We need a floor-standing cryostat microtome for hospital pathology and research labs: a refrigerated cabinet with a rotary microtome inside, cut by hand from outside or by motor. They freeze a piece of tissue, slice it and pick the slice up on a glass slide, often while a surgeon waits. We'd build 150 a year. We're an instrument maker with our own milling, turning, sheet metal, welding and assembly, and outside suppliers for moulding, casting, forging, extrusion, springs, glass, refrigeration, heat treatment, finishing and electronics.

It has to hold -30 °C in a 30 °C room when closed up for the night. Sections run from 1 to 25 µm in steps no coarser than 1 µm, and must come off flat. Blocks are up to 20 mm across; at the top of the stroke I want 25 mm clear between block and edge. Allow 20 N on the block in any direction. The block mustn't rub the knife on its way back. Give at least 4 mm of cutting before anyone has to rewind, and 25 mm of adjustment for block depth. Turning it by hand should take under 15 N; the motor should reach 35 strokes a minute, have an emergency stop and never restart by itself. Blades are the standard 80 x 8 x 0.25 mm disposables, slides are 76 x 26 x 1 mm. At least eight more specimens should be able to freeze meanwhile.

Keep it within 900 mm wide and 900 deep over everything that sticks out, 1,300 high and 150 kg, and it must roll. People sit at it for hours: leave 250 mm of room for their feet under the front. They lean on it with 200 N, and it mustn't tip at twice that. It runs from a 230 V, 13 A socket. Users must see in without fogging and be able to cover the edge when their hands are inside. They thaw it, drain it into a bucket and wipe it with 70% ethanol. The microtome must lift out for service without dismantling the cabinet.

The designer's answer:

**1. What a micrometre and a cold room ask**

I aim for 0.5 µm steps up to 30 µm. The load cases are:
- 20 N on the block, any direction.
- A stalled motor: 5 N·m through a 20:30 belt gives 7.5 N·m at the crank. Late in the cut the link's lever about the crank axis is down to 10.3 mm, so the link carries 7,500/10.3, about 730 N. Link, pins and leaves are still to be checked for it.
- 200 N on the arm rest, and 400 N before tipping.
- A 60 K difference across the insulation.

**2. A cold well with room for feet**

A front door would let the cold air pour out each time it opens. I put the opening in a roof that slopes 15° toward the user. It is 364 x 265 mm, takes two hands, and the microtome, 182 mm wide at its base, passes through it, tail first on the way in.

A base as deep as the chamber would be steadiest, but would leave no foot room. The base is 460 mm deep and the hood overhangs it by about 305 mm. The price is tipping. Two 15 kg steel blocks over the rear castors add 298 N x 308/339 mm = 271 N of permissible lean. I estimate 550 N in all, or 550 x 339/373 = 500 N at the rest's foremost edge; without them about 280 N, which fails.

Someone will still sit on the arm rest, with about 800 N. Two M10 feet under the base's front edge are screwed down to the floor where the machine works, and up 18 mm to roll it. A 40 x 4 mm flat bar across the base takes their push to the sides, at (1,275 + 830)/2 x 133/1,067 = about 131 MPa.

**3. Taking out about 66 W at -30 °C**

With foam at 0.025 W/m·K:
- walls, about 1.0 m² at 39 mm: 38 W
- roof, 0.19 m² at 25 mm: 11 W
- night plug, 0.096 m² at 16 mm: 9 W
- fan and lamp: 8 W

Single-stage thermoelectric modules run out of capacity near a 70 K difference, and their two heat exchangers take them past that. A bought R290 condensing unit gives 90 W at -42 °C and puts 13 kg low in the base. The finned copper coil sits high at the rear, with a fan, a defrost heater and a drip tray. The same circuit passes under a plate with nine places for specimens. The stainless floor falls 2° to a drain and side hose.

**4. A rocking arm without play**

A vertical slide gives a flat block face, but 5 µm of running clearance is ten feed steps, and its grease stiffens in the cold. I use a rocking arm. The cut face is then an arc of 310 mm radius, 10²/(2 x 310) = 0.16 mm high over a 20 mm block, which I accept.

The crank drives the arm 210 mm from its pivot, so the stroke is 42 x 310/210 = 62 mm. At the top the block clears the edge by about 35 mm.

The pivots are beryllium copper leaves, 0.3 mm thick with 10 mm free. An upright leaf alone would let 20 N of thrust move the arm about 0.15 mm. Two level leaves across each upright one bring that to 20 x 10/(130,000 x 7.2) = 0.0002 mm. The largest bend, 10.6°, gives 130,000 x 0.3 x 0.185/(2 x 10) = 361 MPa. Stainless strip would see half as much again.

**5. Half a micrometre per tooth**

A 0.5 mm pitch screw pushing the block directly would need 500 teeth for even a 1 µm step, 0.50 mm apart on an 80 mm wheel, and would pass thread errors on in full. Instead the screw moves the 120 mm leg of a bell crank, whose 36 mm leg carries the arm's pivot. With 300 teeth, one tooth gives 0.5/300 x 36/120 = 0.5 µm, and teeth are 0.84 mm apart.

A link from the crank swings the pawl 82°. Sixty teeth need 72°. A dial turns a shroud that hides the teeth not wanted. Usable nut travel of 16.5 mm gives 4.95 mm of feed. At its end the nut runs off the thread, so nothing jams.

**6. Drawing the block back**

The crank's web is 0.4 mm eccentric. On the upstroke it lifts a rocker that bends the hinge post at a 2 mm neck. The feed hinge, 49 mm above the neck, moves back 0.4 x 49/200 = 0.1 mm at the cam's peak, and 0.06 mm when the block first meets the edge on its way up. On the cut the rocker stands on a stop screw.

**7. Edge, section and fingers**

The knife carriage runs 30 mm on a dovetail and locks with a lever. A hardened plate clamps the blade near its edge. A clear polycarbonate plate, 0.1 mm in front of the edge, keeps the section from curling; a nut sets its height at 0.5 mm a turn. A wire guard swings over the whole edge.

**8. Hand, motor and window**

Brass weights in the 160 mm handwheel sit opposite the handle and crank pin. A 60 rpm motor gives 60 x 20/30 = 40 strokes a minute; a plunger connects it to the wheel. A second plunger locks the wheel with the block up and opens a switch. The drive relay must be started afresh after a stop, a lock or an open window.

The glass window slides up under the console. A magnet in its front edge closes a sealed reed switch on the deck only while the window is shut; the switch is in series with the emergency stop. A 35 W film covers its 240 x 384 mm pane.

**Making 150 a year**

- Casings, panels, liner, shelves: laser-cut, bent and welded sheet. Grilles are punched. Mild steel is powder coated; the liner, shelves and deck are 304.
- Bar and blocks for the feet: sawn flat steel, the blocks tapped M10, welded into the base.
- Hood, top panel, window frame, night plug, debris tray, throat, covers: polyurethane cast in soft tools, with loose cores for undercuts. Posts under the arm rest carry the lean to the deck.
- Insulation: moulded foam shell.
- Microtome base, arms, carriage, vice: milled 6061, with rounded inside corners and reamed pivots.
- Shafts, screws, nuts: turned stainless and brass.
- Ratchet and pawl: 420, hardened, then wire eroded, so hardening cannot distort the teeth.
- Leaves: laser-cut strip, tumbled.
- Coil and lines: bent copper tube, brazed.
- Bought: condensing unit, fan, motor, belt, coupling, castors, feet, controller, switches, knobs, blades.

**Assembly**

1. Weld and coat the casings. Fit castors, feet, ballast, condensing unit, motor, bearing and belt.
2. Weld the liner, fit the evaporator and bond on the foam.
3. Join base, casing and chamber; braze, evacuate and charge.
4. Fit deck, throat, window and electrics, then rear panels, hood and controls.
5. Build the microtome on the bench.
6. Lower it through the throat, fix it with two screws, then fit shaft and handwheel.
7. Test earth, cooling, interlock, window switch, stop and cut.

**Check against the brief**

- -30 °C in a 30 °C room: to be tested; about 66 W, before joints, shaft and defrosting, against 90 W. The floor foam thins to 30 mm at the drain.
- 1 to 25 µm, 1 µm steps: met by the gearing, 0.5 to 30 µm in 0.5 µm steps; section thickness to be tested. The dial has a mark at every 1 µm, 3.4 mm apart at its rim, and a longer one at every 5 µm; marks every 2.5 µm would leave the steps between to the eye. It has no clicks, so half steps are still set by eye.
- Flat sections: to be tested.
- 20 mm block, 25 mm clear: met, 22 mm holder and about 35 mm. Holders over 24 mm do not fit side by side on the freezing plate.
- 20 N on the block: to be tested. The leaves stretch only 0.0002 mm, but the post's neck and the rocker carry the thrust too. Leaf life is also to be tested.
- No rubbing on return: to be tested; the geometry gives 0.06 to 0.1 mm.
- 4 mm before rewinding: met, 4.95 mm.
- 25 mm depth adjustment: met, 30 mm.
- Under 15 N by hand: to be tested; estimate 3 to 9 N, or 3 + 20 x 310/210 x 20.4/62 = about 13 N with the full 20 N on the block.
- 35 strokes a minute: met, 40 at the motor's rated speed.
- Stop and no restart: not shown yet. Lock, window, stop and halt switches are wired in series to the drive board, but its circuit, with the relay's holding contact, isn't in the model; it must be drawn, then tested by cutting the mains. The window's switch, in the same circuit, stops the motor when the window is open; without it fingers could meet a driven block and the blade. With the window open, cutting is by hand only. How far the window slides before the switch opens is to be tested.
- Blade: met, in a seat about 72 mm long, so that the 80 mm blade stands out about 4 mm at each end. Slides are held by hand; picking up a section is to be tried.
- Eight specimens freezing: met. Nine holders come with the machine, eight to freeze and one in the vice; with only two, a single specimen could freeze while another is cut.
- Size: met, about 786 wide over handle and hose, 815 deep, 1,160 high, against 900, 900 and 1,300.
- 150 kg, rolling: on four castors; estimate 130 kg, to be weighed.
- Foot room: met, about 305 mm for the 250 asked, 295 mm at the screw-down feet, or 284 mm with a brake pedal turned forward.
- Leaning with 200 N: strength of the hood to be tested.
- No tipping at 400 N: to be tested; estimate 500 N at the foremost edge, on the castors alone. Nobody may sit on the arm rest, but someone will, with about 800 N, and that would tip it over the castors. The two screw-down feet stand 58 mm ahead of the castors' tipping line: on the rest's foremost edge, 315 mm ahead of the feet, it then bears (550 x 339 + 1,275 x 58)/315 = about 830 N at 130 kg, to be tested, and too close to 800 N to trust until weight and balance are measured. With the feet up it would still tip. That stays open: it needs fixed outriggers that just clear the floor, which aren't drawn yet. Reaching 30 mm ahead of the base, they would let it bear (550 x 339 + 1,275 x 98)/275 = about 1,130 N there, and leave 275 mm of foot room.
- Socket: met, 480 W/230 V = 2.1 A of 13 A.
- Clear view: to be tested.
- Covered edge: met, the guard spans 89 mm over an 80 mm edge.
- Draining: met, through the side hose, which ends about 335 mm above the floor. Ethanol: to be tested on the polycarbonate and the cast polyurethane.
- Lifting out: drawn through the throat, once handwheel, shaft, rewind knob and debris tray are off. About 180 mm high, it goes aslant through the 265 mm opening, so the fit must be proved on the first machine.



design.py (build123d, millimetres) builds the pieces and their assembly, and ends with product, the parts list, where each made piece names the folder of its shop programs. Its other words: bodies: what moves as one, the first standing still; joins: how the copies of a body hold; joints: a tree, each at 0 in the pose drawn; flexible: thin and springy; stops: copies that meet at the end of a range; loops: pins that close a linkage; couples: gears, screws, belts and cables; followers: pushed along until they touch; springs: their two ends; order: each copy with the way it comes from, and how far; show: about six seconds of the product at work; along: threaded on before the wire is fixed; window: a spring in windows of both bodies; yearly: how many are made in a year; spec: the ratings, loads, sizes and flows of such a product; harnesses: wires and cables with their ends, holds and runs, cut to length; tolerances: datums, sizes and fits that matter, by piece. Part 1 of 5:

FILE: design.py
import math
from functools import cache

from build123d import *


ADD, CUT, KEEP = Mode.ADD, Mode.SUBTRACT, Mode.INTERSECT
UP, DOWN, FORE, AFT, RIGHT, LEFT = (0, 0, 1), (0, 0, -1), (1, 0, 0), (-1, 0, 0), (0, 1, 0), (0, -1, 0)
SIDES = (-1, 1)
PITCH = {3: 0.5, 4: 0.7, 5: 0.8, 6: 1, 8: 1.25}  # ISO metric coarse
CLEAR = {3: 3.4, 4: 4.5, 5: 5.5, 6: 6.6, 8: 9}
PILOT, PANEL_HOLE = 3.7, 5.8  # for the 4.8 tapping screws


def sin(a):
    return math.sin(math.radians(a))


def cos(a):
    return math.cos(math.radians(a))


def polar(r, a):
    return r * cos(a), r * sin(a)


def point(frame, x, y, z):
    """A point of a sub-assembly, in the frame that holds it."""
    return tuple((frame * Pos(x, y, z)).position)


def way(frame, *direction):
    return tuple(Vector(point(frame, *direction)) - frame.position)


def toward(at, direction):
    """The place whose z points along direction."""
    return Plane(at, z_dir=direction).location


# Cabinet
DEPTH, HALF = 460, 295
SHEET, HEAVY, PLATE, STAINLESS = 1.52, 1.9, 3.04, 1.21
BEND, FLANGE = 2, 22
INNER, SCREW_Y = HALF - SHEET, HALF - 12
CASTOR_H, CASTOR_BOLTS, PAD, PAD_INSET = 70, 48, 118, 45
CASTORS = [(x, s * (HALF - PAD_INSET)) for x in (55, DEPTH - PAD_INSET) for s in SIDES]
FOOT, GRILLE_TOP, SEAM, PANEL_TOP = CASTOR_H + PLATE, 440, 520, 975
TRAY_TOP = FOOT + HEAVY
BELLY_ANGLE, SLOPE = 25, 15
DECK = Location((0, 0, 1000), (0, SLOPE, 0))  # x runs down the slope, z = 0 is the deck's underside
DECK_L = 770
MESH, MESH_PITCH, MESH_COUNT, MESH_Z = 19, 22.5, (19, 12), 238
STANDOFF_OUT, STANDOFF_Z, STANDOFF_W = 48, (136, 261), 24
STANDOFF_SCREWS = (STANDOFF_Z[0] - 14, STANDOFF_Z[1] + 14)
TRAY_SCREWS = [(y, FOOT + 13) for y in (-190, 0, 190)]
GRILLE_SCREWS = TRAY_SCREWS + [(s * SCREW_Y, 410) for s in SIDES]
FRONT_SCREWS = [(s * SCREW_Y, z) for s in SIDES for z in (122, 300, 480)]
REAR_ROW = [122 * k for k in range(-2, 3)]
REAR_SCREWS = [(s * SCREW_Y, z) for s in SIDES for z in (468, 604, 771, 939)] + [(y, PANEL_TOP - 9) for y in REAR_ROW]
TOP_SCREWS = [(y, PANEL_TOP + 9) for y in REAR_ROW]
TIES = [(y, PANEL_TOP - 26) for y in REAR_ROW[::2]]
BELLY_SCREWS = [(x, s * SCREW_Y) for x in (110, 300) for s in SIDES]
DECK_SCREWS = [(x, s * SCREW_Y) for x in (110, 380, 700) for s in SIDES]
UNIT_X = 235
UNIT_BOLTS = [(UNIT_X + a * 170, s * 135) for a in SIDES for s in SIDES]
BALLAST, BALLAST_AHEAD = (127, 76.2, 200), 29  # 15 kg over each rear castor, against a lean on the arm rest
FEET, FEET_BLOCK, FEET_BAR = [(450, s * 160) for s in SIDES], 34, 40  # against someone who sits on the arm rest; heights of their blocks and of the bar over them
HOSE_X, HOSE_Z, HOSE_D, HOSE_WALL, HOSE_OUT = 110, 353, 19, 3, 90
STUB_D, STUB_WALL, STUB_L = 15.875, 1.6, 70
RISER = (60, 264)  # cables pass deck and belly here

# Hood, in the deck's frame
WALL, HOOD_HALF, HOOD_REAR, HOOD_FRONT, HOOD_BACK_X = 5, 312, -21, 788, -9
WELL_HALF, WELL_REAR, WELL_FRONT, WELL_FLOOR = 213, 366, 710, 26.5
CONSOLE = Location((22, 0, 1157), (0, 8.5, 0))  # the cheeks' top
CONSOLE_L, CONSOLE_HALF, SHELF_HALF, SHELF_DEEP = 310, 203, 146, 26
HOOD_SCREWS = [(y, 112) for y in (-232, 0, 232)]
NOSE_SCREWS = [(s * 180, -130) for s in SIDES]
RECESS_X, RECESS_Y, RECESS, RECESS_DEEP, PLATE_SCREWS = 515, 251, (200, 46), 13, (-94, 94)
GASKET, GASKET_SQUEEZED = 1, 0.8  # under the control plates
PANEL_WALL = 4
PANEL_FACE = HOOD_REAR + WALL
FUSE_PLATE, FUSE_MIDDLE, FUSE_FACE = (330, 50), (38, 74), PANEL_FACE + 8
BIG_FUSES = [(y, 87) for y in (167, 74, 27)]
SMALL_FUSES = [(167 - 23.3 * k, 63) for k in range(6)]
BLANKS = [(120.5, 87), (27, 63)]
CORD_AT, CORD_D = (-112, 78), 8
FUSE_SCREWS = [(FUSE_MIDDLE[0] + y, z) for y in (-158, -38, 158) for z in (55, 93)]

# Chamber, window and cooling
CHAMBER_HALF, CHAMBER_REAR, CHAMBER_FLOOR, CHAMBER_FRONT = 215, 54, 566, 722
FOAM, ROOF = 40, 25
FALL = 2  # of the floor, toward its drain
BED = Location((CHAMBER_REAR, 0, CHAMBER_FLOOR), (0, FALL, 0))
DRAIN = BED * Pos(358, -175)
DRAIN_AT = point(DRAIN, 0, 0, -STUB_L / 2)[:2]
THROAT, THROAT_HALF, THROAT_TOP, THROAT_LIP, THROAT_RIM, THROAT_DEEP = (415, 700), 192, 10, 6, 10, 52
THROAT_SCREWS = [toward((x, y, -1.5), inward) for x, y, inward in (  # their tips reach under the deck
    *((THROAT[0] + THROAT_RIM, 80 * k, FORE) for k in range(-2, 3)), *((THROAT[1] - THROAT_RIM, 140 * k, AFT) for k in range(-1, 2)),
    *((sum(THROAT) / 2 + 105 * k, s * (THROAT_HALF - THROAT_RIM), (0, -s, 0)) for s in SIDES for k in range(-1, 2)))]
WINDOW_L, WINDOW_HALF, WINDOW_T, WINDOW_Z, WINDOW_TRAVEL, WINDOW_X = 296, 212, 8, 12, 300, 112
PANE, PANE_CORNER = (240, 384, 4), 4
GLAZING, FILM_T = (7, 1), 0.2  # the pane's bed of tape and its heating film
CONTACT_X, CONTACT_Y, TRACK = 7, 197.5, (8, 1)  # sprung contacts in the window's frame run on two tracks
MAGNET, REED = (5, 20, 5), (14, 23, 6)
MAGNET_AT, REED_AT = (WINDOW_L - 5, -180), (WINDOW_X + WINDOW_TRAVEL + WINDOW_L + 0.5, -180)  # the reed switch lies on the deck, under the shut window's front edge
RAIL_Y, RAIL_TOP, PILE = (203, 225), 25, 2
RAIL_SCREWS = [(x, s * 209) for x in (WINDOW_X - 2.4, WINDOW_X + WINDOW_L + WINDOW_TRAVEL + 2.4) for s in SIDES]
PLUG_X, PLUG, PLUG_CORE = sum(THROAT) / 2 + 1, (292, 400, 6), 16
FREEZER_AT, FREEZER, FREEZER_PITCH = (370, -168, 735), (140, 76, 19), (45, 24)
FROZEN = [(a * FREEZER_PITCH[0], b * FREEZER_PITCH[1]) for a in (0, -1, 1) for b in (0, -1, 1)][:8]  # the ninth place is for the holder in the vice
COIL_X, COIL_Z, COIL_PITCH, COIL_D, COIL_WALL = 84, 790, 40, 9.525, 0.7
FIN, FIN_T, FIN_PITCH, FIN_COUNT = (50, 170), 0.3, 8, 41
CASE_HALF, TUBE_END, LAP = 165, 171, 8
LINE_D, CAPILLARY_D, SUCTION_Y, CAPILLARY_Y, LINE_FOOT = 7.938, 2.4, 207, 192, 380
COIL_ROWS = [COIL_Z + k * COIL_PITCH for k in range(4)]
HEATER_AT, HEATER_D = (COIL_X + 12, COIL_Z - 27), 8  # it lies in a notch under the fins
DRIP_HALF, DRIP_H, DRIP_RIB_Y, DRIP_TOP = 180, 15, 100, HEATER_AT[1] - HEATER_D / 2
DOWNPIPE_Y, DOWNPIPE_D, DOWNPIPE_L, TROUGH, TROUGH_AT = -168, 12.7, 620, (300, 58, 40), (180, -181)
FLOOR_HOLES = [(SUCTION_Y, LINE_D), (CAPILLARY_Y, CAPILLARY_D), (DOWNPIPE_Y, DOWNPIPE_D)]
CASE_FRONT, FAN, FAN_Z, FAN_SCREW_Y = COIL_X + FIN[0] / 2 + 5, (48, 280), 874, 150
GLANDS = [(88, -180), (88, -203)]  # in the deck, for 24 V and for mains
SENSOR = Pos(480, 10 - CHAMBER_HALF, 800)  # in the air beside the knife

# Microtome: x = 0 is the plane of its hinges, z = 0 the underside of its base
MT = Location((181, 0, 591), (0, -10, 0))  # nose up: a hand passes over its cover, and it lifts out through the throat
BASE_X, BASE_HALF, FLOOR, PLINTH_X, PLINTH, RAIL, RAIL_HALF = (-27, 410), 91, 13, 247, 38, 50, 35
MOUNT_X, MOUNT_Y, END_SCREWS, TRAY_Z, BEARER, HEEL = 285, 82, [(405, s * 42) for s in SIDES], -10, (25.4, 12.7), 5
BEARERS = [Location((BASE_X[0], 0, HEEL), (0, 45, 0)), Pos(MOUNT_X, 0), *(Pos(x, 0, TRAY_Z) for x in (325, 425))]  # a skid under the tail, the mounting, and two under the tray
FEED_HINGE, SHORT_LEG, LONG_LEG, ARM_L = 84, 36, 120, 310
ARM_HINGE = FEED_HINGE + SHORT_LEG
LEAF_T, LEAF_FREE, LEAF_GRIP, LEAF_W, LEAF_SCREW_Y = 0.3, 10, 12.5, 38, 11
LEAF_ROWS = [h + s * (LEAF_FREE + LEAF_GRIP) / 2 for h in (FEED_HINGE, ARM_HINGE) for s in SIDES]
CROSS_W, CROSS_Y, LEAF_HOLE = 12, 26, (LEAF_FREE + LEAF_GRIP) / 2  # level leaves on both sides of each upright one take the knife's thrust and the side load
HINGE_HALF = CROSS_Y + CROSS_W / 2
HINGES = [Location((-LEAF_T / 2, 0, z), (a, 0, 0)) for z, a in ((FEED_HINGE, 0), (ARM_HINGE, 180))]  # z points at the segment
CRANK, THROW, LINK_PIN_Z = (210, 50), 21, ARM_HINGE + 14  # 62 of stroke
LINK_L, LINK_T, LINK_Y, WAIST = math.hypot(THROW, LINK_PIN_Z - CRANK[1]), 6.35, 12.3, 12
WEB_Y, PEDESTAL_Y, PEDESTAL_X = (32, 40), (43.2, 70.2), (144, 230)
PEDESTAL_SCREWS, POST_SCREWS = [(152, 63.5), (222, 63.5)], [(10, s * 11) for s in SIDES]
PEDESTAL_TOP = CRANK[1] + 18
NECK, NECK_T, NOTCH = (10, 35), 2, 6.35  # the hinge post bends here to draw the block back 0.1 on the upstroke
CAM_D, CAM_LIFT, ROLLER_D = 55, 0.4, 13  # the crank's web is the cam
ROLLER_Z, RETRACTION = CRANK[1] + CAM_LIFT + (CAM_D + ROLLER_D) / 2, math.degrees(CAM_LIFT / (CRANK[0] - NECK[0]))
ROCKER_Y, ROCKER_SCREWS, ROCKER_STOP_X, ROCKER_SPRING_X, ROCKER_SPRING_Z, ROCKER_COIL, ROCKER_WIRE = (44, 56), (49, 61), 220, 200, (80, 100), 7, 1
FEED_PITCH, TEETH, RATCHET_R, TOOTH_DEEP, NUT_TRAVEL, NUT_D = 0.5, 300, 40, 0.45, 17, 16  # a tooth feeds the block 0.5 microns
FEED = Pos(LONG_LEG, 0, 0)
GEAR_Z, GEAR_W, SHROUD_TOP, SHROUD_R, RATCHET_TOP, PAWL_ARM_Z = 26, 8, 34.4, 40.6, 37.8, 38
HELIX, WHEEL_TEETH, PINION_TEETH, BACKLASH = 45, 60, 15, 0.15  # module 1, crossed
DIAL_Y = (WHEEL_TEETH + PINION_TEETH) / 2 / cos(HELIX)
DRIVE_R, BALL_Z, BALL_W, PAWL_PIVOT, PAWL_T = 33, CRANK[1], 9, (48, -20), 5.8
ROD_L, EYE_W, SPACER = 96, 6.75, 4  # the feed link's rod ends are ISO 12240-4 series K, bore 6
CRANK_BALL = (CRANK[0] + THROW, WEB_Y[0] - SPACER - BALL_W / 2, CRANK[1])
DEAD_CENTRES = [(CRANK[0] - LONG_LEG - s * THROW, CRANK_BALL[1]) for s in SIDES]  # the crank's ball, from the feed screw
SWING = [math.degrees(math.atan2(y, x) - math.acos((ROD_L**2 - DRIVE_R**2 - x**2 - y**2) / (2 * DRIVE_R * math.hypot(x, y)))) for x, y in DEAD_CENTRES]
PAWL_FRAME = FEED * Rot(0, 0, SWING[0])  # x points at the pawl's tip
SET_TEETH, MOST_TEETH, STOP_R = 20, 60, 24
PAWL_DROP = 2.2  # degrees that the pawl travels while it sinks from the shroud into a tooth
MASK_END = SWING[1] - SET_TEETH * 360 / TEETH - PAWL_DROP
SHROUD_RANGE = ((SET_TEETH - MOST_TEETH) * 360 / TEETH, SET_TEETH * 360 / TEETH)
PAWL_BALL = point(PAWL_FRAME, -DRIVE_R, 0, BALL_Z)
SPRING_X, SPRING_Z, FEED_COIL, FEED_WIRE, PAWL_COIL, PAWL_WIRE = 52, (42, 80), 12, 1.6, 3.1, 0.3  # the feed spring's friction holds the screw while the pawl returns
ROD_D = 6.35
HEAD_X, HEAD_BALL, HEAD_FLAT, HEAD_GAP, HEAD_TILT = 264, 20, 8, 3, 5  # the vice swivels on a ball between plate and ring
HEAD = Pos(HEAD_X, 0, ARM_HINGE) * Plane.YZ.location  # z points at the knife
HEAD_D, HEAD_T, RING_T, RING_SCREWS, HEAD_SCREWS = 64, 8, 6, [polar(26, a) for a in (0, 160, 200)], [(s * 6.5, 17) for s in SIDES]
VICE_X, VICE_BACK, STEM_D, STEM_L, HOLDER_D = (282, 297), 277, 10, 14, 22
VICE_MIDDLE, JAW_W, JAW_H, JAW_SOCKET = sum(VICE_X) / 2, 22, 8, 3.5  # the empty jaw drops 0.6 onto the V, and stays on its screw
EDGE, RAKE, RAKE_SWING = (ARM_L, ARM_HINGE - 11), 25, 4
BLADE_FRAME = Location((EDGE[0], 0, EDGE[1]), (0, 90 - RAKE, 0))  # x runs down the blade, z out of its front
BLADE, LEDGE, BEVEL, KNOBS = (8, 80, 0.25), 0.5, 20, [(20, s * 31) for s in SIDES]  # low-profile blade
HOLDER_X, HOLDER_HALF, HOLDER_T, LUG_X, LUG_Y, LUG_TOP = (2.2, 46), 47, 12, 31, (24, 37), 24
PIVOT, PIVOT_D, PIVOT_L = point(BLADE_FRAME, 37, 0, -4)[::2], 10, 36  # the blade holder tilts on two pins in the towers
CLAMP_X, CLAMP_T, WAVE_H, ROLL_GAP = (1.5, 30), 4.5, 0.6, 0.1
BEVEL_END = CLAMP_X[0] + CLAMP_T * cos(BEVEL) / sin(BEVEL)
ROLL_FRAME = BLADE_FRAME * Location((0, 0, ROLL_GAP / cos(BEVEL) - BLADE[2] / 2), (0, -BEVEL, 0))  # the anti-roll plate's underside
ROLL_PLATE, ROLL_ARM, ROLL_D, ROLL_STEM, ROLL_THREAD, ROLL_COIL, ROLL_WIRE = (24, 38, 6.35), 42, 8, (3, 40), 10, 5, 0.5
ROLL_SPRING_L = ROLL_ARM - ROLL_PLATE[0] - ROLL_D / 2  # it pushes the plate up to the edge, and a knurled nut draws it back
ROLL_AXIS = ROLL_FRAME * Location((ROLL_ARM, 0, ROLL_PLATE[2] / 2), (-90, 0, 0))  # z along the anti-roll rod
GUARD_D, GUARD_ARM, GUARD_Y, GUARD_LEAN = 4, 45, 44.5, 3.1  # a wire that swings over the whole edge
CARRIAGE_X, CARRIAGE_TOP, CARRIAGE_HALF, CARRIAGE_RANGE, SLIDE_PLAY = (302, 378), 60, 70, (-7, 23), 0.1
CHEEK_Y, CHEEK_TOP, TOWER_X, TOWER_TOP, WING_Y = HOLDER_HALF + 0.2, 73.7, (311, 334.9), 88, 61
LEAD_Y, LEAD_NUT_X, LEAD_NUT_D, LEVER_AT = -15, 356, 14, (350, 45)
COVER_X, COVER_HALF, COVER_TOP, COVER_T, COVER_SCREW = (-29, 245), 76.2, 177, 3, (40, 25)
COVER_ROOF, SPINDLE_L = Location((COVER_X[1], 0, COVER_TOP), (0, -5, 0)), 68  # the roof follows the raised arm
POINTER_Y = (-20, -48)

# Handwheel and motor drive on the right side: z of this frame points out along the shaft
SHAFT_X, _, SHAFT_Z = point(MT, CRANK[0], 0, CRANK[1])
HUB = Location((SHAFT_X, HALF, SHAFT_Z), (-90, 0, 0))
COUPLING_Y, COUPLING_L, COUPLING_HUB = PEDESTAL_Y[1] + 3.1, 35, 11  # jaw coupling size 14
SHAFT_D, SHAFT_Y, SLEEVE_D, SPIGOT_D = 12.7, (COUPLING_Y + COUPLING_L - COUPLING_HUB, HALF + 46), 20, 80  # pulley and belt come out through the spigot's hole
WHEEL_D, WHEEL_Z, CLUTCH_R, LOCK_R, HANDLE_R = 160, (13.5, 33.5), 31, 60, 62
LOCK_ANGLE, LOCK_TURN = 230, 90
LOCK_AT, LOCK_HOLE = polar(LOCK_R, LOCK_ANGLE), polar(LOCK_R, LOCK_ANGLE - LOCK_TURN)
CLUTCH_AT, WEIGHTS_AT, WEIGHT_D = polar(CLUTCH_R, 110), [polar(56, a) for a in (155, 200)], 37
BEARING_SCREWS = [polar(52, a) for a in (0, 120, 240)]
BELT_Y, BELT_SPAN, BIG_PULLEY, SMALL_PULLEY = 266, 199.8, 46.6, 30.7  # HTD 5M, 30 and 20 teeth, belt 525
MOTOR = Location((SHAFT_X, 246, SHAFT_Z - BELT_SPAN), (-90, 0, 0))
MOTOR_SCREWS = [polar(17.5, 45 + 90 * k) for k in range(4)]
MOTOR_PLATE, TENSION_BOLTS, BELT_TAKE_UP = (84, 52), [(s * 33, 0) for s in SIDES], 4

# Electrics on the deck
SUPPLY_AT, SUPPLY = (46, 30), (78, 110, 36)
BOARD_AT, BOARD, BOARD_LIFT = (46, -84), (72, 84, 1.6), 8
BOARD_HOLES = [(a * (BOARD[0] / 2 - 5), s * (BOARD[1] / 2 - 5)) for a in SIDES for s in SIDES]
SUPPLY_SCREWS = [(SUPPLY_AT[0] - 20, SUPPLY_AT[1] + s * 40) for s in SIDES]
STRIP_AT, STRIP_SCREWS, STAR_WASHER = (30, 165), (-25, 25), 0.5
DECK_STUDS, FUSE_STUD, CONTROL_STUD, BELLY_STUD, SIDE_STUD, CASE_STUD = [(26, -160), (26, 224)], (-72, 74), -3, (130, 235), (130, 400), (-152, 842)  # earth
TIE_MOUNTS = [DECK * Pos(99, y, SHEET) for y in (-120, -40, 40, 112, 170)] + [DECK * Location((x, s * 256, SHEET), (0, 0, 90)) for s in SIDES for x in (140, 350)]
TIE_MOUNTS += [Location((RISER[0], INNER, 750), (90, 0, 0)), Location((250, 90, SEAM), (180, 0, 90)), Location((RISER[0], INNER, 430), (90, 0, 0)),
               Location((220, INNER, 690), (90, 0, 90)), Location((72, -CHAMBER_HALF, 890), (-90, 0, 0))]
TIE_MOUNTS += [DECK * Location((*p, -ROOF - STAINLESS), (180, 0, 90)) for p in ((150, -182), (300, -204), (460, -204), (650, -204))]
STOP_AT, START_AT, HALT_AT, SPEED_AT, CONTROLLER_AT, SWITCH_AT = -74, -25, 10, 55, -45, 45

# Latch of the bought emergency stop: two sprung bolts in the head's stem; z = 0 is the control plate's face
STOP_TRAVEL, STOP_STEM_D, STOP_PLAY, STOP_OVERRUN = 4, 11, 0.1, 0.2
BOLT_Z, BOLT_W, BOLT_HEEL, BOLT_THROW, BOLT_TIP, BOLT_CATCH, BOLT_NOSE_D = -6, 4, 1.3, 1, 0.8, 0.3, 8
LATCH_COIL, LATCH_WIRE, LATCH_SPRING_L, RETURN_COIL, RETURN_WIRE, RETURN_Z = 3, 0.4, 8, 10.5, 0.8, (-21, -10)
BOLT_NOSE = Pos(STOP_STEM_D / 2 + BOLT_THROW - BOLT_NOSE_D / 2, 0, BOLT_Z)
BOLT_SIDES = [Rot(0, 0, a) for a in (0, 180)]


def rounded_line(corners, radii, closed=True):
    ends = []
    for before, p, after, r in zip(corners[-1:] + corners[:-1], corners, corners[1:] + corners[:1], radii):
        a, b = ((q - p).normalized() for q in (before, after))
        half = a.get_angle(b) / 2
        ends.append((p + a * r * cos(half) / sin(half), p + (a + b).normalized() * (r / sin(half) - r), p + b * r * cos(half) / sin(half)) if r else (p,))
    edges = [Edge.make_three_point_arc(*e) for e in ends if len(e) > 1]
    return Wire(edges + [Edge.make_line(e[-1], f[0]) for e, f in zip(ends, ends[1:] + ends[:closed]) if (e[-1] - f[0]).length > 1e-6])


def outline(points):
    """A face through (x, y) corners; a third number rounds that corner."""
    return Face(rounded_line([Vector(*p[:2]) for p in points], [sum(p[2:]) for p in points]))


def oblong(x0, x1, y0, y1, r=0):
    return [(x0, y0, r), (x1, y0, r), (x1, y1, r), (x0, y1, r)]


def centred(length, width, r=0, at=(0, 0)):
    return oblong(at[0] - length / 2, at[0] + length / 2, at[1] - width / 2, at[1] + width / 2, r)


def mirrored(half):
    """A whole outline from its half at +y."""
    return [(x, -y, *r) for x, y, *r in half] + half[::-1]


def along_z(points, z0, z1):
    """An (x, y) outline extruded from z0 to z1; along_y takes (x, z), along_x takes (y, z)."""
    return Solid.extrude(Pos(0, 0, z0) * outline(points), (0, 0, z1 - z0))


def along_y(points, y0, y1):
    return Rot(90, 0, 0) * along_z(points, -y1, -y0)


def along_x(points, x0, x1):
    return Plane.YZ.location * along_z(points, x0, x1)


def block(x0, x1, y0, y1, z0, z1, r=0):
    return along_z(oblong(x0, x1, y0, y1, r), z0, z1)


def rod(d, z0, z1):
    return Solid.make_cylinder(d / 2, z1 - z0, Plane.XY.offset(z0))


def turned(profile):
    """A (diameter, z) profile revolved about z."""
    return Solid.revolve(Rot(90, 0, 0) * outline([(d / 2, *rest) for d, *rest in profile]), 360, Axis.Z)


def tube(d, bore, z0, z1):
    return turned([(bore, z0), (d, z0), (d, z1), (bore, z1)])


def pipe(points, radius, d, wall=0):
    """A tube or wire bent through points."""
    path = rounded_line([Vector(p) for p in points], [0, *[radius] * (len(points) - 2), 0], closed=False)
    start = Plane(points[0], z_dir=Vector(points[1]) - Vector(points[0]))
    section = Face(Wire.make_circle(d / 2, start), [Wire.make_circle(d / 2 - wall, start)] if wall else [])
    return Solid.sweep(section, path)


def holes(places, direction, d, depth):
    add([toward(p, direction) * rod(d, 0, depth) for p in places], mode=CUT)


def tapped(places, direction, size, depth):
    """Blind threads, with the tap drill three pitches deeper."""
    holes(places, direction, size, depth)
    holes(places, direction, size - PITCH[size], depth + 3 * PITCH[size])


def beside(line, t):
    """The polyline that lies t to the left of line."""
    ways = [(Vector(*b) - Vector(*a)).normalized() for a, b in zip(line, line[1:])]
    normals = [Vector(-w.Y, w.X) for w in ways[:1] + ways + ways[-1:]]
    return [tuple(Vector(*p) + (a + b) * (t / (1 + a.dot(b))))[:2] for p, a, b in zip(line, normals, normals[1:])]


def folded(line, t, r=BEND):
    """The section of a sheet folded along line, with its thickness to the left."""
    left = [(b[0] - a[0]) * (c[1] - b[1]) > (b[1] - a[1]) * (c[0] - b[0]) for a, b, c in zip(line, line[1:], line[2:])]
    near, far = ([0, *(r + t * (turn == outer) for turn in left), 0] for outer in (True, False))
    return [(*p, k) for p, k in zip(line, near)] + [(*p, k) for p, k in zip(beside(line, t), far)][::-1]


def panel(corners, t, flanges, r=BEND):
    """A sheet with anticlockwise corners; flanges {edge: (short at its start, short at its end)} stand up along z."""
    with BuildPart() as sheet:
        add(along_z(corners, 0, t))
        edges = {k: (Vector(*corners[k]), Vector(*corners[(k + 1) % len(corners)])) for k in flanges}
        frames = {k: (Plane(a, x_dir=b - a, z_dir=UP).location, (b - a).length) for k, (a, b) in edges.items()}
        for frame, length in frames.values():
            add(frame * block(-20, length + 20, -1, r + t, 0, t), mode=CUT)
        for k, (frame, length) in frames.items():
            add(frame * along_x(folded([(0, FLANGE), (0, 0), (r + t + 1, 0)], t, r), flanges[k][0], length - flanges[k][1]))
    return sheet.part


def on_deck(x, z):
    return point(DECK, x, 0, z)[::2]


def meet(a, b, c, d):
    """Where the lines ab and cd cross."""
    u, v, w = Vector(*b) - Vector(*a), Vector(*d) - Vector(*c), Vector(*c) - Vector(*a)
    return tuple(Vector(*a) + u * (w.cross(v).Z / u.cross(v).Z))[:2]


def tub(rear, floor, fall, gap, front, top):
    """Rear wall, floor, slope (gap inside the belly's) and front wall, up to top in the deck's frame."""
    slope = beside([(DEPTH, SEAM), (DEPTH + cos(BELLY_ANGLE), SEAM + sin(BELLY_ANGLE))], gap)
    rim, wall = (on_deck(0, top), on_deck(front, top)), (on_deck(front, 0), on_deck(front, -1))
    return [meet((rear, 0), (rear, 1), *rim), (rear, floor), meet((rear, floor), (rear + cos(fall), floor - sin(fall)), *slope), meet(*slope, *wall), rim[1]]


CASING = tub(0, SEAM, 0, 0, DECK_L, 0)
LINER = tub(CHAMBER_REAR, CHAMBER_FLOOR, FALL, 43, CHAMBER_FRONT, -ROOF - STAINLESS)
LINER_OUT = CHAMBER_HALF + STAINLESS


# ---- Cabinet
def castor_bolts(x, y):
    return [(x + a * CASTOR_BOLTS / 2, y + s * CASTOR_BOLTS / 2) for a in SIDES for s in SIDES]


def make_base_tray():
    with BuildPart() as tray:
        add(Pos(0, 0, FOOT) * panel(oblong(0, DEPTH - 2 * SHEET, -INNER, INNER), HEAVY, {0: (8, 12), 1: (24, 24), 2: (12, 8), 3: (24, 24)}, HEAVY))
        holes([(*p, FOOT) for c in CASTORS for p in castor_bolts(*c)], UP, 7, HEAVY)
        holes([(*p, FOOT) for p in UNIT_BOLTS], UP, CLEAR[8], HEAVY)
        holes([(0, *p) for p in TRAY_SCREWS], FORE, PILOT, HEAVY)
    return tray.part


def make_castor_pad():
    with BuildPart() as pad:
        add(block(-PAD_INSET + 2, PAD - PAD_INSET, -PAD_INSET + 2, PAD - PAD_INSET, 0, PLATE, 3))
        holes([(*p, 0) for p in castor_bolts(0, 0)], UP, CLEAR[6], PLATE)
    return pad.part


def make_ballast():
    """The castor's screws hold it."""
    with BuildPart() as ballast:
        add(along_z(centred(*BALLAST[:2], 0, (BALLAST_AHEAD, 0)), 0, BALLAST[2]))
        tapped([(*p, 0) for p in castor_bolts(0, 0)], UP, 6, 12)
    return ballast.part


def make_foot_block():
    """It hangs under the tray, and a levelling foot screws into it."""
    with BuildPart() as piece:
        add(block(-10, 8, -15, 15, -FEET_BLOCK, 0))
        holes([(0, 0, 0)], DOWN, 10, FEET_BLOCK)
    return piece.part


def make_foot_bar():
    """It carries the feet's push to both sides."""
    with BuildPart() as bar:
        add(block(-1.5, 2.5, -INNER, INNER, 0, FEET_BAR))
    return bar.part


def side_wall(s, corners, flanges):
    """A side from its (x, z) corners, with flanges turned inward."""
    wall = Location((0, HALF, 0), (90, 0, 0)) * panel(corners, SHEET, flanges)
    return wall if s > 0 else wall.mirror(Plane.XZ)


def make_lower_side(s):
    with BuildPart() as side:
        add(side_wall(s, [p[:2] for p in oblong(0, DEPTH - SHEET, FOOT, SEAM)], {1: (0, 4), 2: (4, 4), 3: (4, 0)}))
        rear = GRILLE_SCREWS + REAR_SCREWS + [(s * SCREW_Y, z) for z in STANDOFF_SCREWS]
        holes([(0, *p) for p in rear if p[0] == s * SCREW_Y and p[1] < SEAM], FORE, PILOT, SHEET)
        holes([(DEPTH - SHEET, *p) for p in FRONT_SCREWS], AFT, PILOT, SHEET)
        holes([(*p, SEAM) for p in BELLY_SCREWS], DOWN, PILOT, SHEET)
        if s < 0:
            holes([(HOSE_X, -HALF, HOSE_Z)], RIGHT, 25, SHEET)
        else:
            holes([(SIDE_STUD[0], HALF, SIDE_STUD[1])], LEFT, 4, SHEET)
    return side.part


GRILLE_PANELS = {  # top edge and screw holes
    "rear": (GRILLE_TOP - 0.5, GRILLE_SCREWS + [(s * SCREW_Y, z) for s in SIDES for z in STANDOFF_SCREWS]),
    "front": (SEAM, FRONT_SCREWS),
}


def make_grille(which):
    top, screws = GRILLE_PANELS[which]
    mesh = [outline(centred(MESH, MESH, 0, (p.position.X, MESH_Z + p.position.Y))).outer_wire() for p in GridLocations(MESH_PITCH, MESH_PITCH, *MESH_COUNT)]
    bores = [Wire.make_circle(PANEL_HOLE / 2, Plane(p)) for p in screws]
    with BuildPart() as grille:
        add(Solid.extrude(Face(outline(oblong(1 - HALF, HALF - 1, FOOT, top)).outer_wire(), mesh + bores), (0, 0, SHEET)))
    return grille.part


def make_stand_off():
    (low, high), x, out = STANDOFF_Z, -SHEET - HEAVY, -STANDOFF_OUT
    with BuildPart() as strap:
        line = [(x, high + 24), (x, high), (out, high), (out, low), (x, low), (x, low - 24)]
        add(along_y(folded(line, HEAVY, HEAVY), -STANDOFF_W / 2, STANDOFF_W / 2))
        holes([(x, 0, z) for z in STANDOFF_SCREWS], FORE, PANEL_HOLE, HEAVY)
    return strap.part


def make_upper_side(s):
    with BuildPart() as side:
        add(side_wall(s, CASING, {0: (50, 3), 4: (4, 30)}))
        holes([(0, *p) for p in REAR_SCREWS if p[0] == s * SCREW_Y and p[1] > SEAM], FORE, PILOT, SHEET)
        holes([point(DECK, *p, 0) for p in DECK_SCREWS], way(DECK, *DOWN), PILOT, SHEET)
        if s > 0:
            holes([point(HUB, 0, 0, 0)], LEFT, SPIGOT_D + 0.3, SHEET)
            holes([point(HUB, *p, 0) for p in BEARING_SCREWS], LEFT, 6.4, SHEET)  # for clinch nuts M5
            holes([point(HUB, *LOCK_HOLE, 0)], LEFT, 12, SHEET)
    return side.part


def make_belly():
    with BuildPart() as belly:
        add(along_y(folded(CASING[1:], SHEET), -INNER, INNER))
        holes([(*p, SEAM) for p in BELLY_SCREWS], UP, PANEL_HOLE, SHEET)
        holes([(*DRAIN_AT, SEAM)], UP, 24, SHEET)
        holes([(COIL_X, DOWNPIPE_Y, SEAM)], UP, DOWNPIPE_D + 3, SHEET)
        holes([(*RISER, SEAM)], UP, 12, SHEET)
        holes([(*BELLY_STUD, SEAM)], UP, 4, SHEET)
        add(along_z(centred(16, 32, 7, (COIL_X, (SUCTION_Y + CAPILLARY_Y) / 2)), SEAM, SEAM + SHEET), mode=CUT)
        add(along_z(centred(56, 15, 4, (SHAFT_X, BELT_Y)), SEAM, SEAM + SHEET), mode=CUT)
        holes([point(DECK, DECK_L, *p) for p in NOSE_SCREWS], way(DECK, *AFT), PILOT, SHEET)
    return belly.part


def make_rear_panel():
    with BuildPart() as rear:
        add(block(1 - HALF, HALF - 1, GRILLE_TOP + 0.5, PANEL_TOP - 0.5, 0, SHEET, 2))
        holes([(*p, 0) for p in REAR_SCREWS + TIES], UP, PANEL_HOLE, SHEET)
    return rear.part


THROAT_HOLE = oblong(THROAT[0] + THROAT_LIP - 0.5, THROAT[1] - THROAT_LIP + 0.5, THROAT_LIP - THROAT_HALF - 0.5, THROAT_HALF - THROAT_LIP + 0.5, 2)


def roof_openings():
    add(along_z(THROAT_HOLE, -40, 10), mode=CUT)
    holes([(*p, -40) for p in GLANDS], UP, 12, 50)  # stopped with mastic round the wires


def make_deck():
    with BuildPart() as deck:
        rear = [point(DECK.inverse(), SHEET, 0, z)[::2] for z in (PANEL_TOP - 17, 1100)]
        add(along_y(folded([rear[0], meet(*rear, (0, 0), (1, 0)), (DECK_L, 0)], SHEET), -INNER, INNER))
        for s in SIDES:  # the rear flange stands between the sides' flanges
            add(block(-5, 15, s * (HALF - FLANGE - 1), s * HALF, -60, 5), mode=CUT)
        roof_openings()
        holes([(*p, 0) for p in DECK_SCREWS], UP, PANEL_HOLE, SHEET)
        holes([(*p, 0) for p in RAIL_SCREWS], UP, PILOT, SHEET)
        holes([(*RISER, 0)], UP, 12, SHEET)
        holes([point(DECK.inverse(), 0, *p) for p in TOP_SCREWS + REAR_SCREWS[8:]], way(DECK.inverse(), *FORE), PILOT, SHEET)
        holes([(BOARD_AT[0] + x, BOARD_AT[1] + y, 0) for x, y in BOARD_HOLES], UP, 4.2, SHEET)
        holes([(*p, 0) for p in SUPPLY_SCREWS], UP, CLEAR[3], SHEET)
        holes([(STRIP_AT[0], STRIP_AT[1] + y, 0) for y in STRIP_SCREWS], UP, 2.3, SHEET)
        holes([(*p, 0) for p in DECK_STUDS], UP, 4, SHEET)
    return deck.part


def make_motor_bracket():
    with BuildPart() as bracket:
        top = SEAM - MOTOR.position.Z
        add(along_x(folded([(36, 0), (-top, 0), (-top, -36)], PLATE, PLATE), -MOTOR_PLATE[0] / 2, MOTOR_PLATE[0] / 2))
        add(along_z(centred(44, 44 + 2 * BELT_TAKE_UP, 21), -PLATE, 0), mode=CUT)
        holes([(*p, 0) for p in TENSION_BOLTS], DOWN, CLEAR[5], PLATE)
    return bracket.part


def make_motor_plate():
    """It slides on its slots to tension the belt."""
    with BuildPart() as plate:
        add(along_z(centred(*MOTOR_PLATE, 4), 0, PLATE))
        holes([(0, 0, 0)], UP, 25.3, PLATE)
        holes([(*p, 0) for p in MOTOR_SCREWS], UP, CLEAR[4], PLATE)
        add([along_z(centred(CLEAR[5], CLEAR[5] + 2 * BELT_TAKE_UP, 2.7, p), 0, PLATE) for p in TENSION_BOLTS], mode=CUT)
    return plate.part


# ---- Hood and its fittings, in the deck's frame
def ledge(x):
    return 149 - (x + 24) ** 2 / 5600


def crease(x):
    return 42 - 0.077 * (x + 20)


CONTROLS = Location((RECESS_X, 0, ledge(RECESS_X) - RECESS_DEEP), (0, 11, 0))  # the floor of both recesses


def hood_section(x, shoulder, w):
    """Upright flanks to the crease, then an arc that leans in to the rounded shoulder."""
    side, low, top, r = HOOD_HALF - w, crease(x), ledge(x) - w, 14 - w
    centre = Vector(shoulder - w - r * 0.6, top - r)
    gap = Vector(side, low) - centre
    big = (gap.length ** 2 - r * r) / (2 * (gap.X - r))
    pivot = Vector(side - big, low)
    lean = (centre - pivot).get_angle(Vector(1, 0))
    arcs = [[c + Vector(*polar(k, a)) for a in (a0, (a0 + a1) / 2, a1)] for c, k, a0, a1 in ((pivot, big, 0, lean), (centre, r, lean, 90))]
    right = [Edge.make_line((side, -260), (side, low)), *(Edge.make_three_point_arc(*a) for a in arcs)]
    across = [Edge.make_line((centre.X, top), (-centre.X, top)), Edge.make_line((-side, -260), (side, -260))]
    return Plane.YZ.offset(x).location * Wire(right + across + [e.mirror(Plane.YZ) for e in right])


def frustum(low, z0, high, z1):
    return Solid.make_loft([Pos(0, 0, z) * outline(p).outer_wire() for p, z in ((low, z0), (high, z1))], ruled=True)


def hood_body(w):
    """The hood as a solid, w inside its skin."""
    console, deep = DECK.inverse() * CONSOLE, 100
    with BuildPart() as cheeks:
        add(frustum(oblong(-80, CONSOLE_L + 62 - w, w - CONSOLE_HALF - 42, CONSOLE_HALF + 42 - w, 16 - w), -deep, oblong(-80, CONSOLE_L - w, w - CONSOLE_HALF, CONSOLE_HALF - w, 16 - w), -w))
        fillet(cheeks.edges().group_by(Axis.Z)[-1], 12 - w)
    with BuildPart() as body:
        add(Solid.make_loft([hood_section(x, y, w) for x, y in ((-40, 258), (380, 284), (800, 297))]))
        add(console * cheeks.part)
        nose = [(HOOD_FRONT - w, ledge(HOOD_FRONT) - w + 0.5, 28 - w), (HOOD_FRONT - 160, ledge(HOOD_FRONT) + 48), (HOOD_FRONT - 160, 260)]
        add(along_y([(HOOD_REAR + w, -250), (HOOD_FRONT - w, -250), *nose, (HOOD_REAR + w, 260)], -400, 400), mode=KEEP)
        shelf = [(s * (SHELF_HALF + w + k), z - w, r) for s, k, z, r in ((-1, 42, 34, 0), (-1, 0, -SHELF_DEEP, 6 + w), (1, 0, -SHELF_DEEP, 6 + w), (1, 42, 34, 0))]
        add(console * along_x(shelf, -100, 500), mode=CUT)
        well = [oblong(x - w, WELL_FRONT + w, -y - w, y + w, 12 + w) for x, y in ((WELL_REAR, WELL_HALF), (322, WELL_HALF + 8))]
        add(frustum(well[0], WELL_FLOOR if w else WELL_FLOOR - 1, well[1], 150), mode=CUT)
        for s in SIDES:
            floor, mouth = (centred(RECESS[0] + 2 * w + k, RECESS[1] + 2 * w, 12 + w, (0, s * RECESS_Y)) for k in (0, 20))
            add(CONTROLS * frustum(floor, -w, mouth, 40), mode=CUT)
    return body.part


def skirt(k):
    """The side opening in the hood's skirt (k = 0) and the crease that runs round it (k = 1)."""
    opening = [(-60, -37), (677, -43, 40), (733, -208), (764, -300), (-60, -300)]
    fold = [(-60, crease(-60)), (700, crease(700), 14), (758, -186), (792, -300), (-60, -300)]
    return fold if k else opening


def make_hood():
    with BuildPart() as room:
        add(hood_body(WALL))
        add(block(-100, 900, -HALF - 1.5, HALF + 1.5, -300, 300), mode=KEEP)
    with BuildPart() as hood:
        add(hood_body(0))
        add(room.part, mode=CUT)
        chin = [point(DECK.inverse(), DEPTH + k * cos(BELLY_ANGLE), 0, SEAM + k * sin(BELLY_ANGLE))[::2] for k in (0, 400)]
        add(along_y([*chin, (900, -400), (500, -400)], -400, 400), mode=CUT)
        add(DECK.inverse() * block(-100, HOOD_BACK_X, -400, 400, 800, 1200), mode=CUT)
        add(along_y(skirt(0), -400, 400), mode=CUT)
        bevel = Rot(90, 0, 0) * frustum(skirt(0), HALF + 5, skirt(1), HOOD_HALF + 0.2)
        add([bevel, bevel.mirror(Plane.XZ)], mode=CUT)
        add(block(-60, 30, -HALF - 1.5, HALF + 1.5, -100, 44), mode=CUT)  # the rear wall ends over the top panel
        add(along_x(oblong(-230, 230, 0, 104, 6), -60, PANEL_FACE), mode=CUT)
        for s in SIDES:
            add(along_x(centred(11, 44, 5.4, (s * 276, 40)), -60, PANEL_FACE), mode=CUT)
            add(CONTROLS * along_z(centred(RECESS[0] - 24, RECESS[1] - 12, 5, (0, s * RECESS_Y)), -WALL - 1, 1), mode=CUT)
            add([CONTROLS * Pos(x, s * RECESS_Y) * rod(9, -9, -1) for x in PLATE_SCREWS])
            holes([point(CONTROLS, x, s * RECESS_Y, 0) for x in PLATE_SCREWS], way(CONTROLS, *DOWN), 2.3, 9)
            add(Pos(745, s * 150) * rod(20, SHEET, ledge(745) - 3.5))  # posts on the deck
        add(along_x(oblong(-206, 206, 0, 52, 12), WELL_REAR - 40, WELL_REAR + 20), mode=CUT)  # the window passes under the console
        holes([(*p, RAIL_TOP) for p in RAIL_SCREWS[2:]], UP, 14, 6)  # over the screws' heads
        rest = [(WELL_FRONT - 1, WELL_FLOOR + 8), (WELL_FRONT + 1, ledge(WELL_FRONT) - 2.5, 9), (WELL_FRONT + 22, ledge(WELL_FRONT + 22) + 0.5), (WELL_FRONT - 1, 80)]
        add(along_y(rest, 8 - WELL_HALF, WELL_HALF - 8), mode=CUT)
        groove = [(x, ledge(x) - 1.2) for x in (WELL_FRONT + 10, 745, 768)] + [(768, 80), (WELL_FRONT + 10, 80)]
        add([along_y(groove, 33 * k - 1, 33 * k + 1) for k in range(-6, 7)], mode=CUT)  # the arm rest's grooves
        add([toward((DECK_L, *p), FORE) * rod(22, 0, HOOD_FRONT - DECK_L - 2) for p in NOSE_SCREWS])
        holes([(HOOD_FRONT, *p) for p in NOSE_SCREWS], AFT, 12, HOOD_FRONT - DECK_L - WALL)
        holes([(DECK_L, *p) for p in NOSE_SCREWS] + [(HOOD_REAR, *p) for p in HOOD_SCREWS], FORE, PANEL_HOLE, WALL)
    return hood.part

def make_top_panel():
    wall = [point(DECK.inverse(), -PANEL_WALL, 0, z)[::2] for z in (PANEL_TOP + 0.5, 1100)]
    line = [(PANEL_FACE, 120), meet(*wall, (PANEL_FACE, 0), (PANEL_FACE, 1)), wall[0]]
    pocket = lambda w: centred(FUSE_PLATE[0] + 2 + 2 * w, FUSE_PLATE[1] + 2 + 2 * w, 7 + w, FUSE_MIDDLE)
    with BuildPart() as top:
        add(along_y(folded(line, PANEL_WALL), 1 - HALF, HALF - 1))
        for s in SIDES:
            add(along_x([(s * HALF, 70), (s * 250, 121), (s * HALF, 121)], -30, 0), mode=CUT)
        add(along_x(pocket(PANEL_WALL), PANEL_FACE + 1, FUSE_FACE + SHEET + 7))
        add(along_x(pocket(0), PANEL_FACE, FUSE_FACE + SHEET), mode=CUT)
        add([along_x(oblong(*span, 4), PANEL_FACE, 10) for span in ((-122, -100, 64, 88), (-82, -30, 62, 86), (14, 180, 52, 98))], mode=CUT)  # cord, earth, fuses
        add([along_x(centred(66, 3, 0, (-182, 57 + 6 * k)), PANEL_FACE, 0) for k in range(8)], mode=CUT)  # vent
        add([toward((PANEL_FACE + 1, *p), FORE) * rod(12, 0, 10) for p in HOOD_SCREWS])
        holes([(PANEL_FACE, *p) for p in HOOD_SCREWS], FORE, PILOT, 11)
        holes([(FUSE_FACE, *p) for p in FUSE_SCREWS], FORE, 2.3, 10)
        holes([point(DECK.inverse(), 0, *p) for p in TOP_SCREWS], way(DECK.inverse(), *AFT), PANEL_HOLE, PANEL_WALL)
    return top.part


def make_fuse_plate():
    with BuildPart() as plate:
        add(along_z(centred(*FUSE_PLATE, 6, FUSE_MIDDLE), 0, SHEET))
        for places, d in ((BIG_FUSES + [CORD_AT], 15.2), (SMALL_FUSES + BLANKS, 12.7), (FUSE_SCREWS, 3.4), ([FUSE_STUD], 4)):
            holes([(*p, 0) for p in places], UP, d, SHEET)
    return plate.part


def make_control_plate(s):
    with BuildPart() as plate:
        add(along_z(centred(RECESS[0] - 2, RECESS[1] - 2, 11), 0, SHEET))
        holes([(x, 0, 0) for x in PLATE_SCREWS], UP, 3.4, SHEET)
        if s < 0:
            holes([(x, 0, 0) for x in (STOP_AT, START_AT, HALT_AT)], UP, 16.2, SHEET)
            holes([(SPEED_AT, 0, 0)], UP, 7.3, SHEET)
        else:
            add([along_z(centred(*size, 0, (x, 0)), 0, SHEET) for x, size in ((CONTROLLER_AT, (71, 29)), (SWITCH_AT, (30.2, 22.2)))], mode=CUT)
            holes([(CONTROL_STUD, 0, 0)], UP, 4, SHEET)
    return plate.part


def make_plate_gasket():
    with BuildPart() as gasket:
        add(along_z(centred(RECESS[0] - 2, RECESS[1] - 2, 11), 0, GASKET))
        add(along_z(centred(RECESS[0] - 24, RECESS[1] - 12, 5), 0, GASKET), mode=CUT)
        holes([(x, 0, 0) for x in PLATE_SCREWS], UP, 3, GASKET)
    return gasket.part


def make_throat():
    (x0, x1), y, low = THROAT, THROAT_HALF, -ROOF - 2
    with BuildPart() as throat:
        add(block(x0, x1, -y, y, SHEET, THROAT_TOP, 4))
        add(block(x0 + THROAT_LIP, x1 - THROAT_LIP, THROAT_LIP - y, y - THROAT_LIP, -THROAT_DEEP, SHEET, 4))
        add(block(x0 + THROAT_RIM, x1 - THROAT_RIM, THROAT_RIM - y, y - THROAT_RIM, -THROAT_DEEP, THROAT_TOP, 3), mode=CUT)
        add(along_y([(x0, -THROAT_DEEP), (x1, -THROAT_DEEP), (x1, low)], -y, y), mode=CUT)
        add(along_x([(-150, -THROAT_DEEP), (150, -THROAT_DEEP), (130, low), (-130, low)], x0, x0 + 20), mode=CUT)  # for the hand that rewinds the feed
        add([p * rod(2.3, -THROAT_RIM + THROAT_LIP, 0) for p in THROAT_SCREWS], mode=CUT)
    return throat.part


GROOVE_TOP = WINDOW_Z + WINDOW_T + PILE - 0.3
GROOVE = [(RAIL_Y[0], GROOVE_TOP), (WINDOW_HALF + 0.5, GROOVE_TOP), (WINDOW_HALF + 0.5, WINDOW_Z), (RAIL_Y[0], WINDOW_Z)]
RAIL_SECTION = [p[:2] for p in oblong(*RAIL_Y, SHEET, RAIL_TOP)] + GROOVE
RAIL_L = RAIL_SCREWS[-1][0] - RAIL_SCREWS[0][0] + 16


def make_window_rail():
    with BuildPart() as rail:
        add(along_x(RAIL_SECTION, -RAIL_L / 2, RAIL_L / 2))
        holes([(s * (RAIL_L / 2 - 8), RAIL_SCREWS[-1][1], 0) for s in SIDES], UP, 6, 30)  # room for the plastic to grow
    return rail.part


PANE_X, SIGHT = 15 + PANE[0] / 2, centred(PANE[0] - 2 * GLAZING[0], PANE[1] - 2 * GLAZING[0], 6)


def make_window_frame():
    with BuildPart() as grip:
        add(block(WINDOW_L - 38, WINDOW_L - 12, -201, 201, 0, 36))
        fillet(grip.edges().filter_by(Axis.Z) + grip.edges().group_by(Axis.Z)[-1], 9)
        add(toward((WINDOW_L - 45, 0, 36 + 594), FORE) * rod(1200, 0, 40), mode=CUT)  # finger scoop
        add(along_z(centred(10, 52, 2, (WINDOW_L - 25, -117)), 35, 36), mode=CUT)  # the badge's seat
    with BuildPart() as frame:
        add(block(0, WINDOW_L, -WINDOW_HALF, WINDOW_HALF, 0, WINDOW_T))
        add(grip.part)
        add(block(WINDOW_L - 20, WINDOW_L, -201, 201, 0, 16, 2))
        add([block(WINDOW_L - 12, WINDOW_L - 2, 31 * k - 1, 31 * k + 1, 15, 17) for k in range(-5, 6)])
        add(block(WINDOW_L - 32, WINDOW_L - 18, -190, 190, 0, 24, 4), mode=CUT)
        add(along_z(centred(MAGNET[0] + 0.2, MAGNET[1] + 0.2, 0, MAGNET_AT), 0, MAGNET[2]), mode=CUT)
        add(along_z(centred(PANE[0] + 3, PANE[1] + 3, 4, (PANE_X, 0)), WINDOW_T - PANE[2] - GLAZING[1], WINDOW_T), mode=CUT)
        add(Pos(PANE_X, 0) * along_z(SIGHT, 0, WINDOW_T), mode=CUT)
        holes([(CONTACT_X, s * CONTACT_Y, 0) for s in SIDES], UP, 5.2, WINDOW_T)
    return frame.part


def make_pane():
    with BuildPart() as pane:
        add(along_z(centred(*PANE[:2], PANE_CORNER), 0, PANE[2]))
    return pane.part


FINGER_Y = 164


def make_night_plug():
    top = PLUG[2]
    with BuildPart() as plug:
        add(along_z(centred(*PLUG[:2], 6), 0, top))
        fillet(plug.edges().group_by(Axis.Z)[-1], 2)
        add(frustum(centred(222, 278, 4), top, centred(216, 272, 3), top + 3))
        add([along_z(centred(118, 5, 2.4, (-2, 30 * k)), top, top + 5) for k in range(-4, 5)])
        add(along_z(centred(28, 70, 5, (82, 0)), top + 2, top + 3), mode=CUT)  # the badge's seat
        for s in SIDES:
            add(along_z(centred(94, 38, 6, (0, s * FINGER_Y)), top, top + 1))
            add(along_z(centred(78, 24, 10, (0, s * FINGER_Y)), -PLUG_CORE, 0))
            add(along_z(centred(70, 16, 6, (0, s * FINGER_Y)), 4 - PLUG_CORE, top + 1), mode=CUT)
        holes([(a * 52, s * 193, top) for a in SIDES for s in SIDES], DOWN, 6, 1.5)
    return plug.part


def make_plug_core():
    with BuildPart() as core:
        add(along_z(centred(THROAT[1] - THROAT[0] - 26, 2 * THROAT_HALF - 26, 5), 0, PLUG_CORE))
        add([along_z(centred(80, 44, 4, (0, s * (FINGER_Y + 9))), 0, PLUG_CORE) for s in SIDES], mode=CUT)
    return core.part


# ---- Chamber
def make_roof_foam():
    with BuildPart() as foam:
        add(block(42, DECK_L - 3, -250, 250, -ROOF, 0, 5))
        add(block(*THROAT, -THROAT_HALF, THROAT_HALF, -ROOF, 0, 2), mode=CUT)
        add(block(GLANDS[0][0] - 11, GLANDS[0][0] + 11, GLANDS[1][1] - 9, GLANDS[0][1] + 9, -ROOF, 0, 8), mode=CUT)
        holes([(*p, 0) for p in RAIL_SCREWS], DOWN, 22, ROOF)
    return foam.part


def make_roof_liner():
    with BuildPart() as roof:
        add(block(point(DECK.inverse(), *LINER[0][:1], 0, LINER[0][1])[0], CHAMBER_FRONT, -LINER_OUT, LINER_OUT, -ROOF - STAINLESS, -ROOF))
        roof_openings()
    return roof.part


def make_liner():
    with BuildPart() as liner:
        add(along_y(folded(LINER[::-1], STAINLESS), -CHAMBER_HALF, CHAMBER_HALF))
        add(DRAIN * rod(12, -STAINLESS, 0), mode=CUT)
        add([BED * Pos(COIL_X - CHAMBER_REAR, y) * rod(d + 0.6, -STAINLESS, 0) for y, d in FLOOR_HOLES], mode=CUT)  # the gaps are stopped with silicone
    return liner.part


LINER_SKIN = folded(LINER[::-1], STAINLESS)[len(LINER):]


def make_liner_end(s):
    with BuildPart() as end:
        add(along_y(LINER_SKIN, 0, STAINLESS))
        if s > 0:
            holes([(SHAFT_X, 0, SHAFT_Z)], RIGHT, 22.2, STAINLESS)
    return end.part


FOAM_SECTION = [(*p, 3 if 1 < k < 4 else 0) for k, p in enumerate(tub(CHAMBER_REAR - FOAM, SEAM + SHEET, 0, SHEET, DECK_L - SHEET, -ROOF))]
FOAM_HALF = CHAMBER_HALF + FOAM


def make_insulation():
    """A moulded shell; the liner is bonded into it."""
    with BuildPart() as foam:
        add(along_y(FOAM_SECTION, -FOAM_HALF, FOAM_HALF))
        add(along_y(LINER_SKIN + [(LINER_SKIN[-1][0] + sin(SLOPE) * 20, LINER_SKIN[-1][1] + cos(SLOPE) * 20), (LINER_SKIN[0][0], LINER_SKIN[0][1] + 20)], -LINER_OUT, LINER_OUT), mode=CUT)
        holes([(*DRAIN_AT, CHAMBER_FLOOR)], DOWN, STUB_D + 3, 60)
        for y, d in FLOOR_HOLES:
            holes([(COIL_X, y, CHAMBER_FLOOR)], DOWN, d, 60)
        holes([(SHAFT_X, LINER_OUT, SHAFT_Z)], RIGHT, 22, FOAM)
        holes([point(DECK, DECK_L, *p) for p in NOSE_SCREWS], way(DECK, *AFT), 8, 12)
    return foam.part


DRAIN_PLUG = [(0, -14), (10, -14), (11.8, -12), (11.8, 0), (19.05, 0), (19.05, 49), (17, 50), (0, 50)]
GLAND_BORE, GLAND_FACE = 15, CHAMBER_HALF - 4
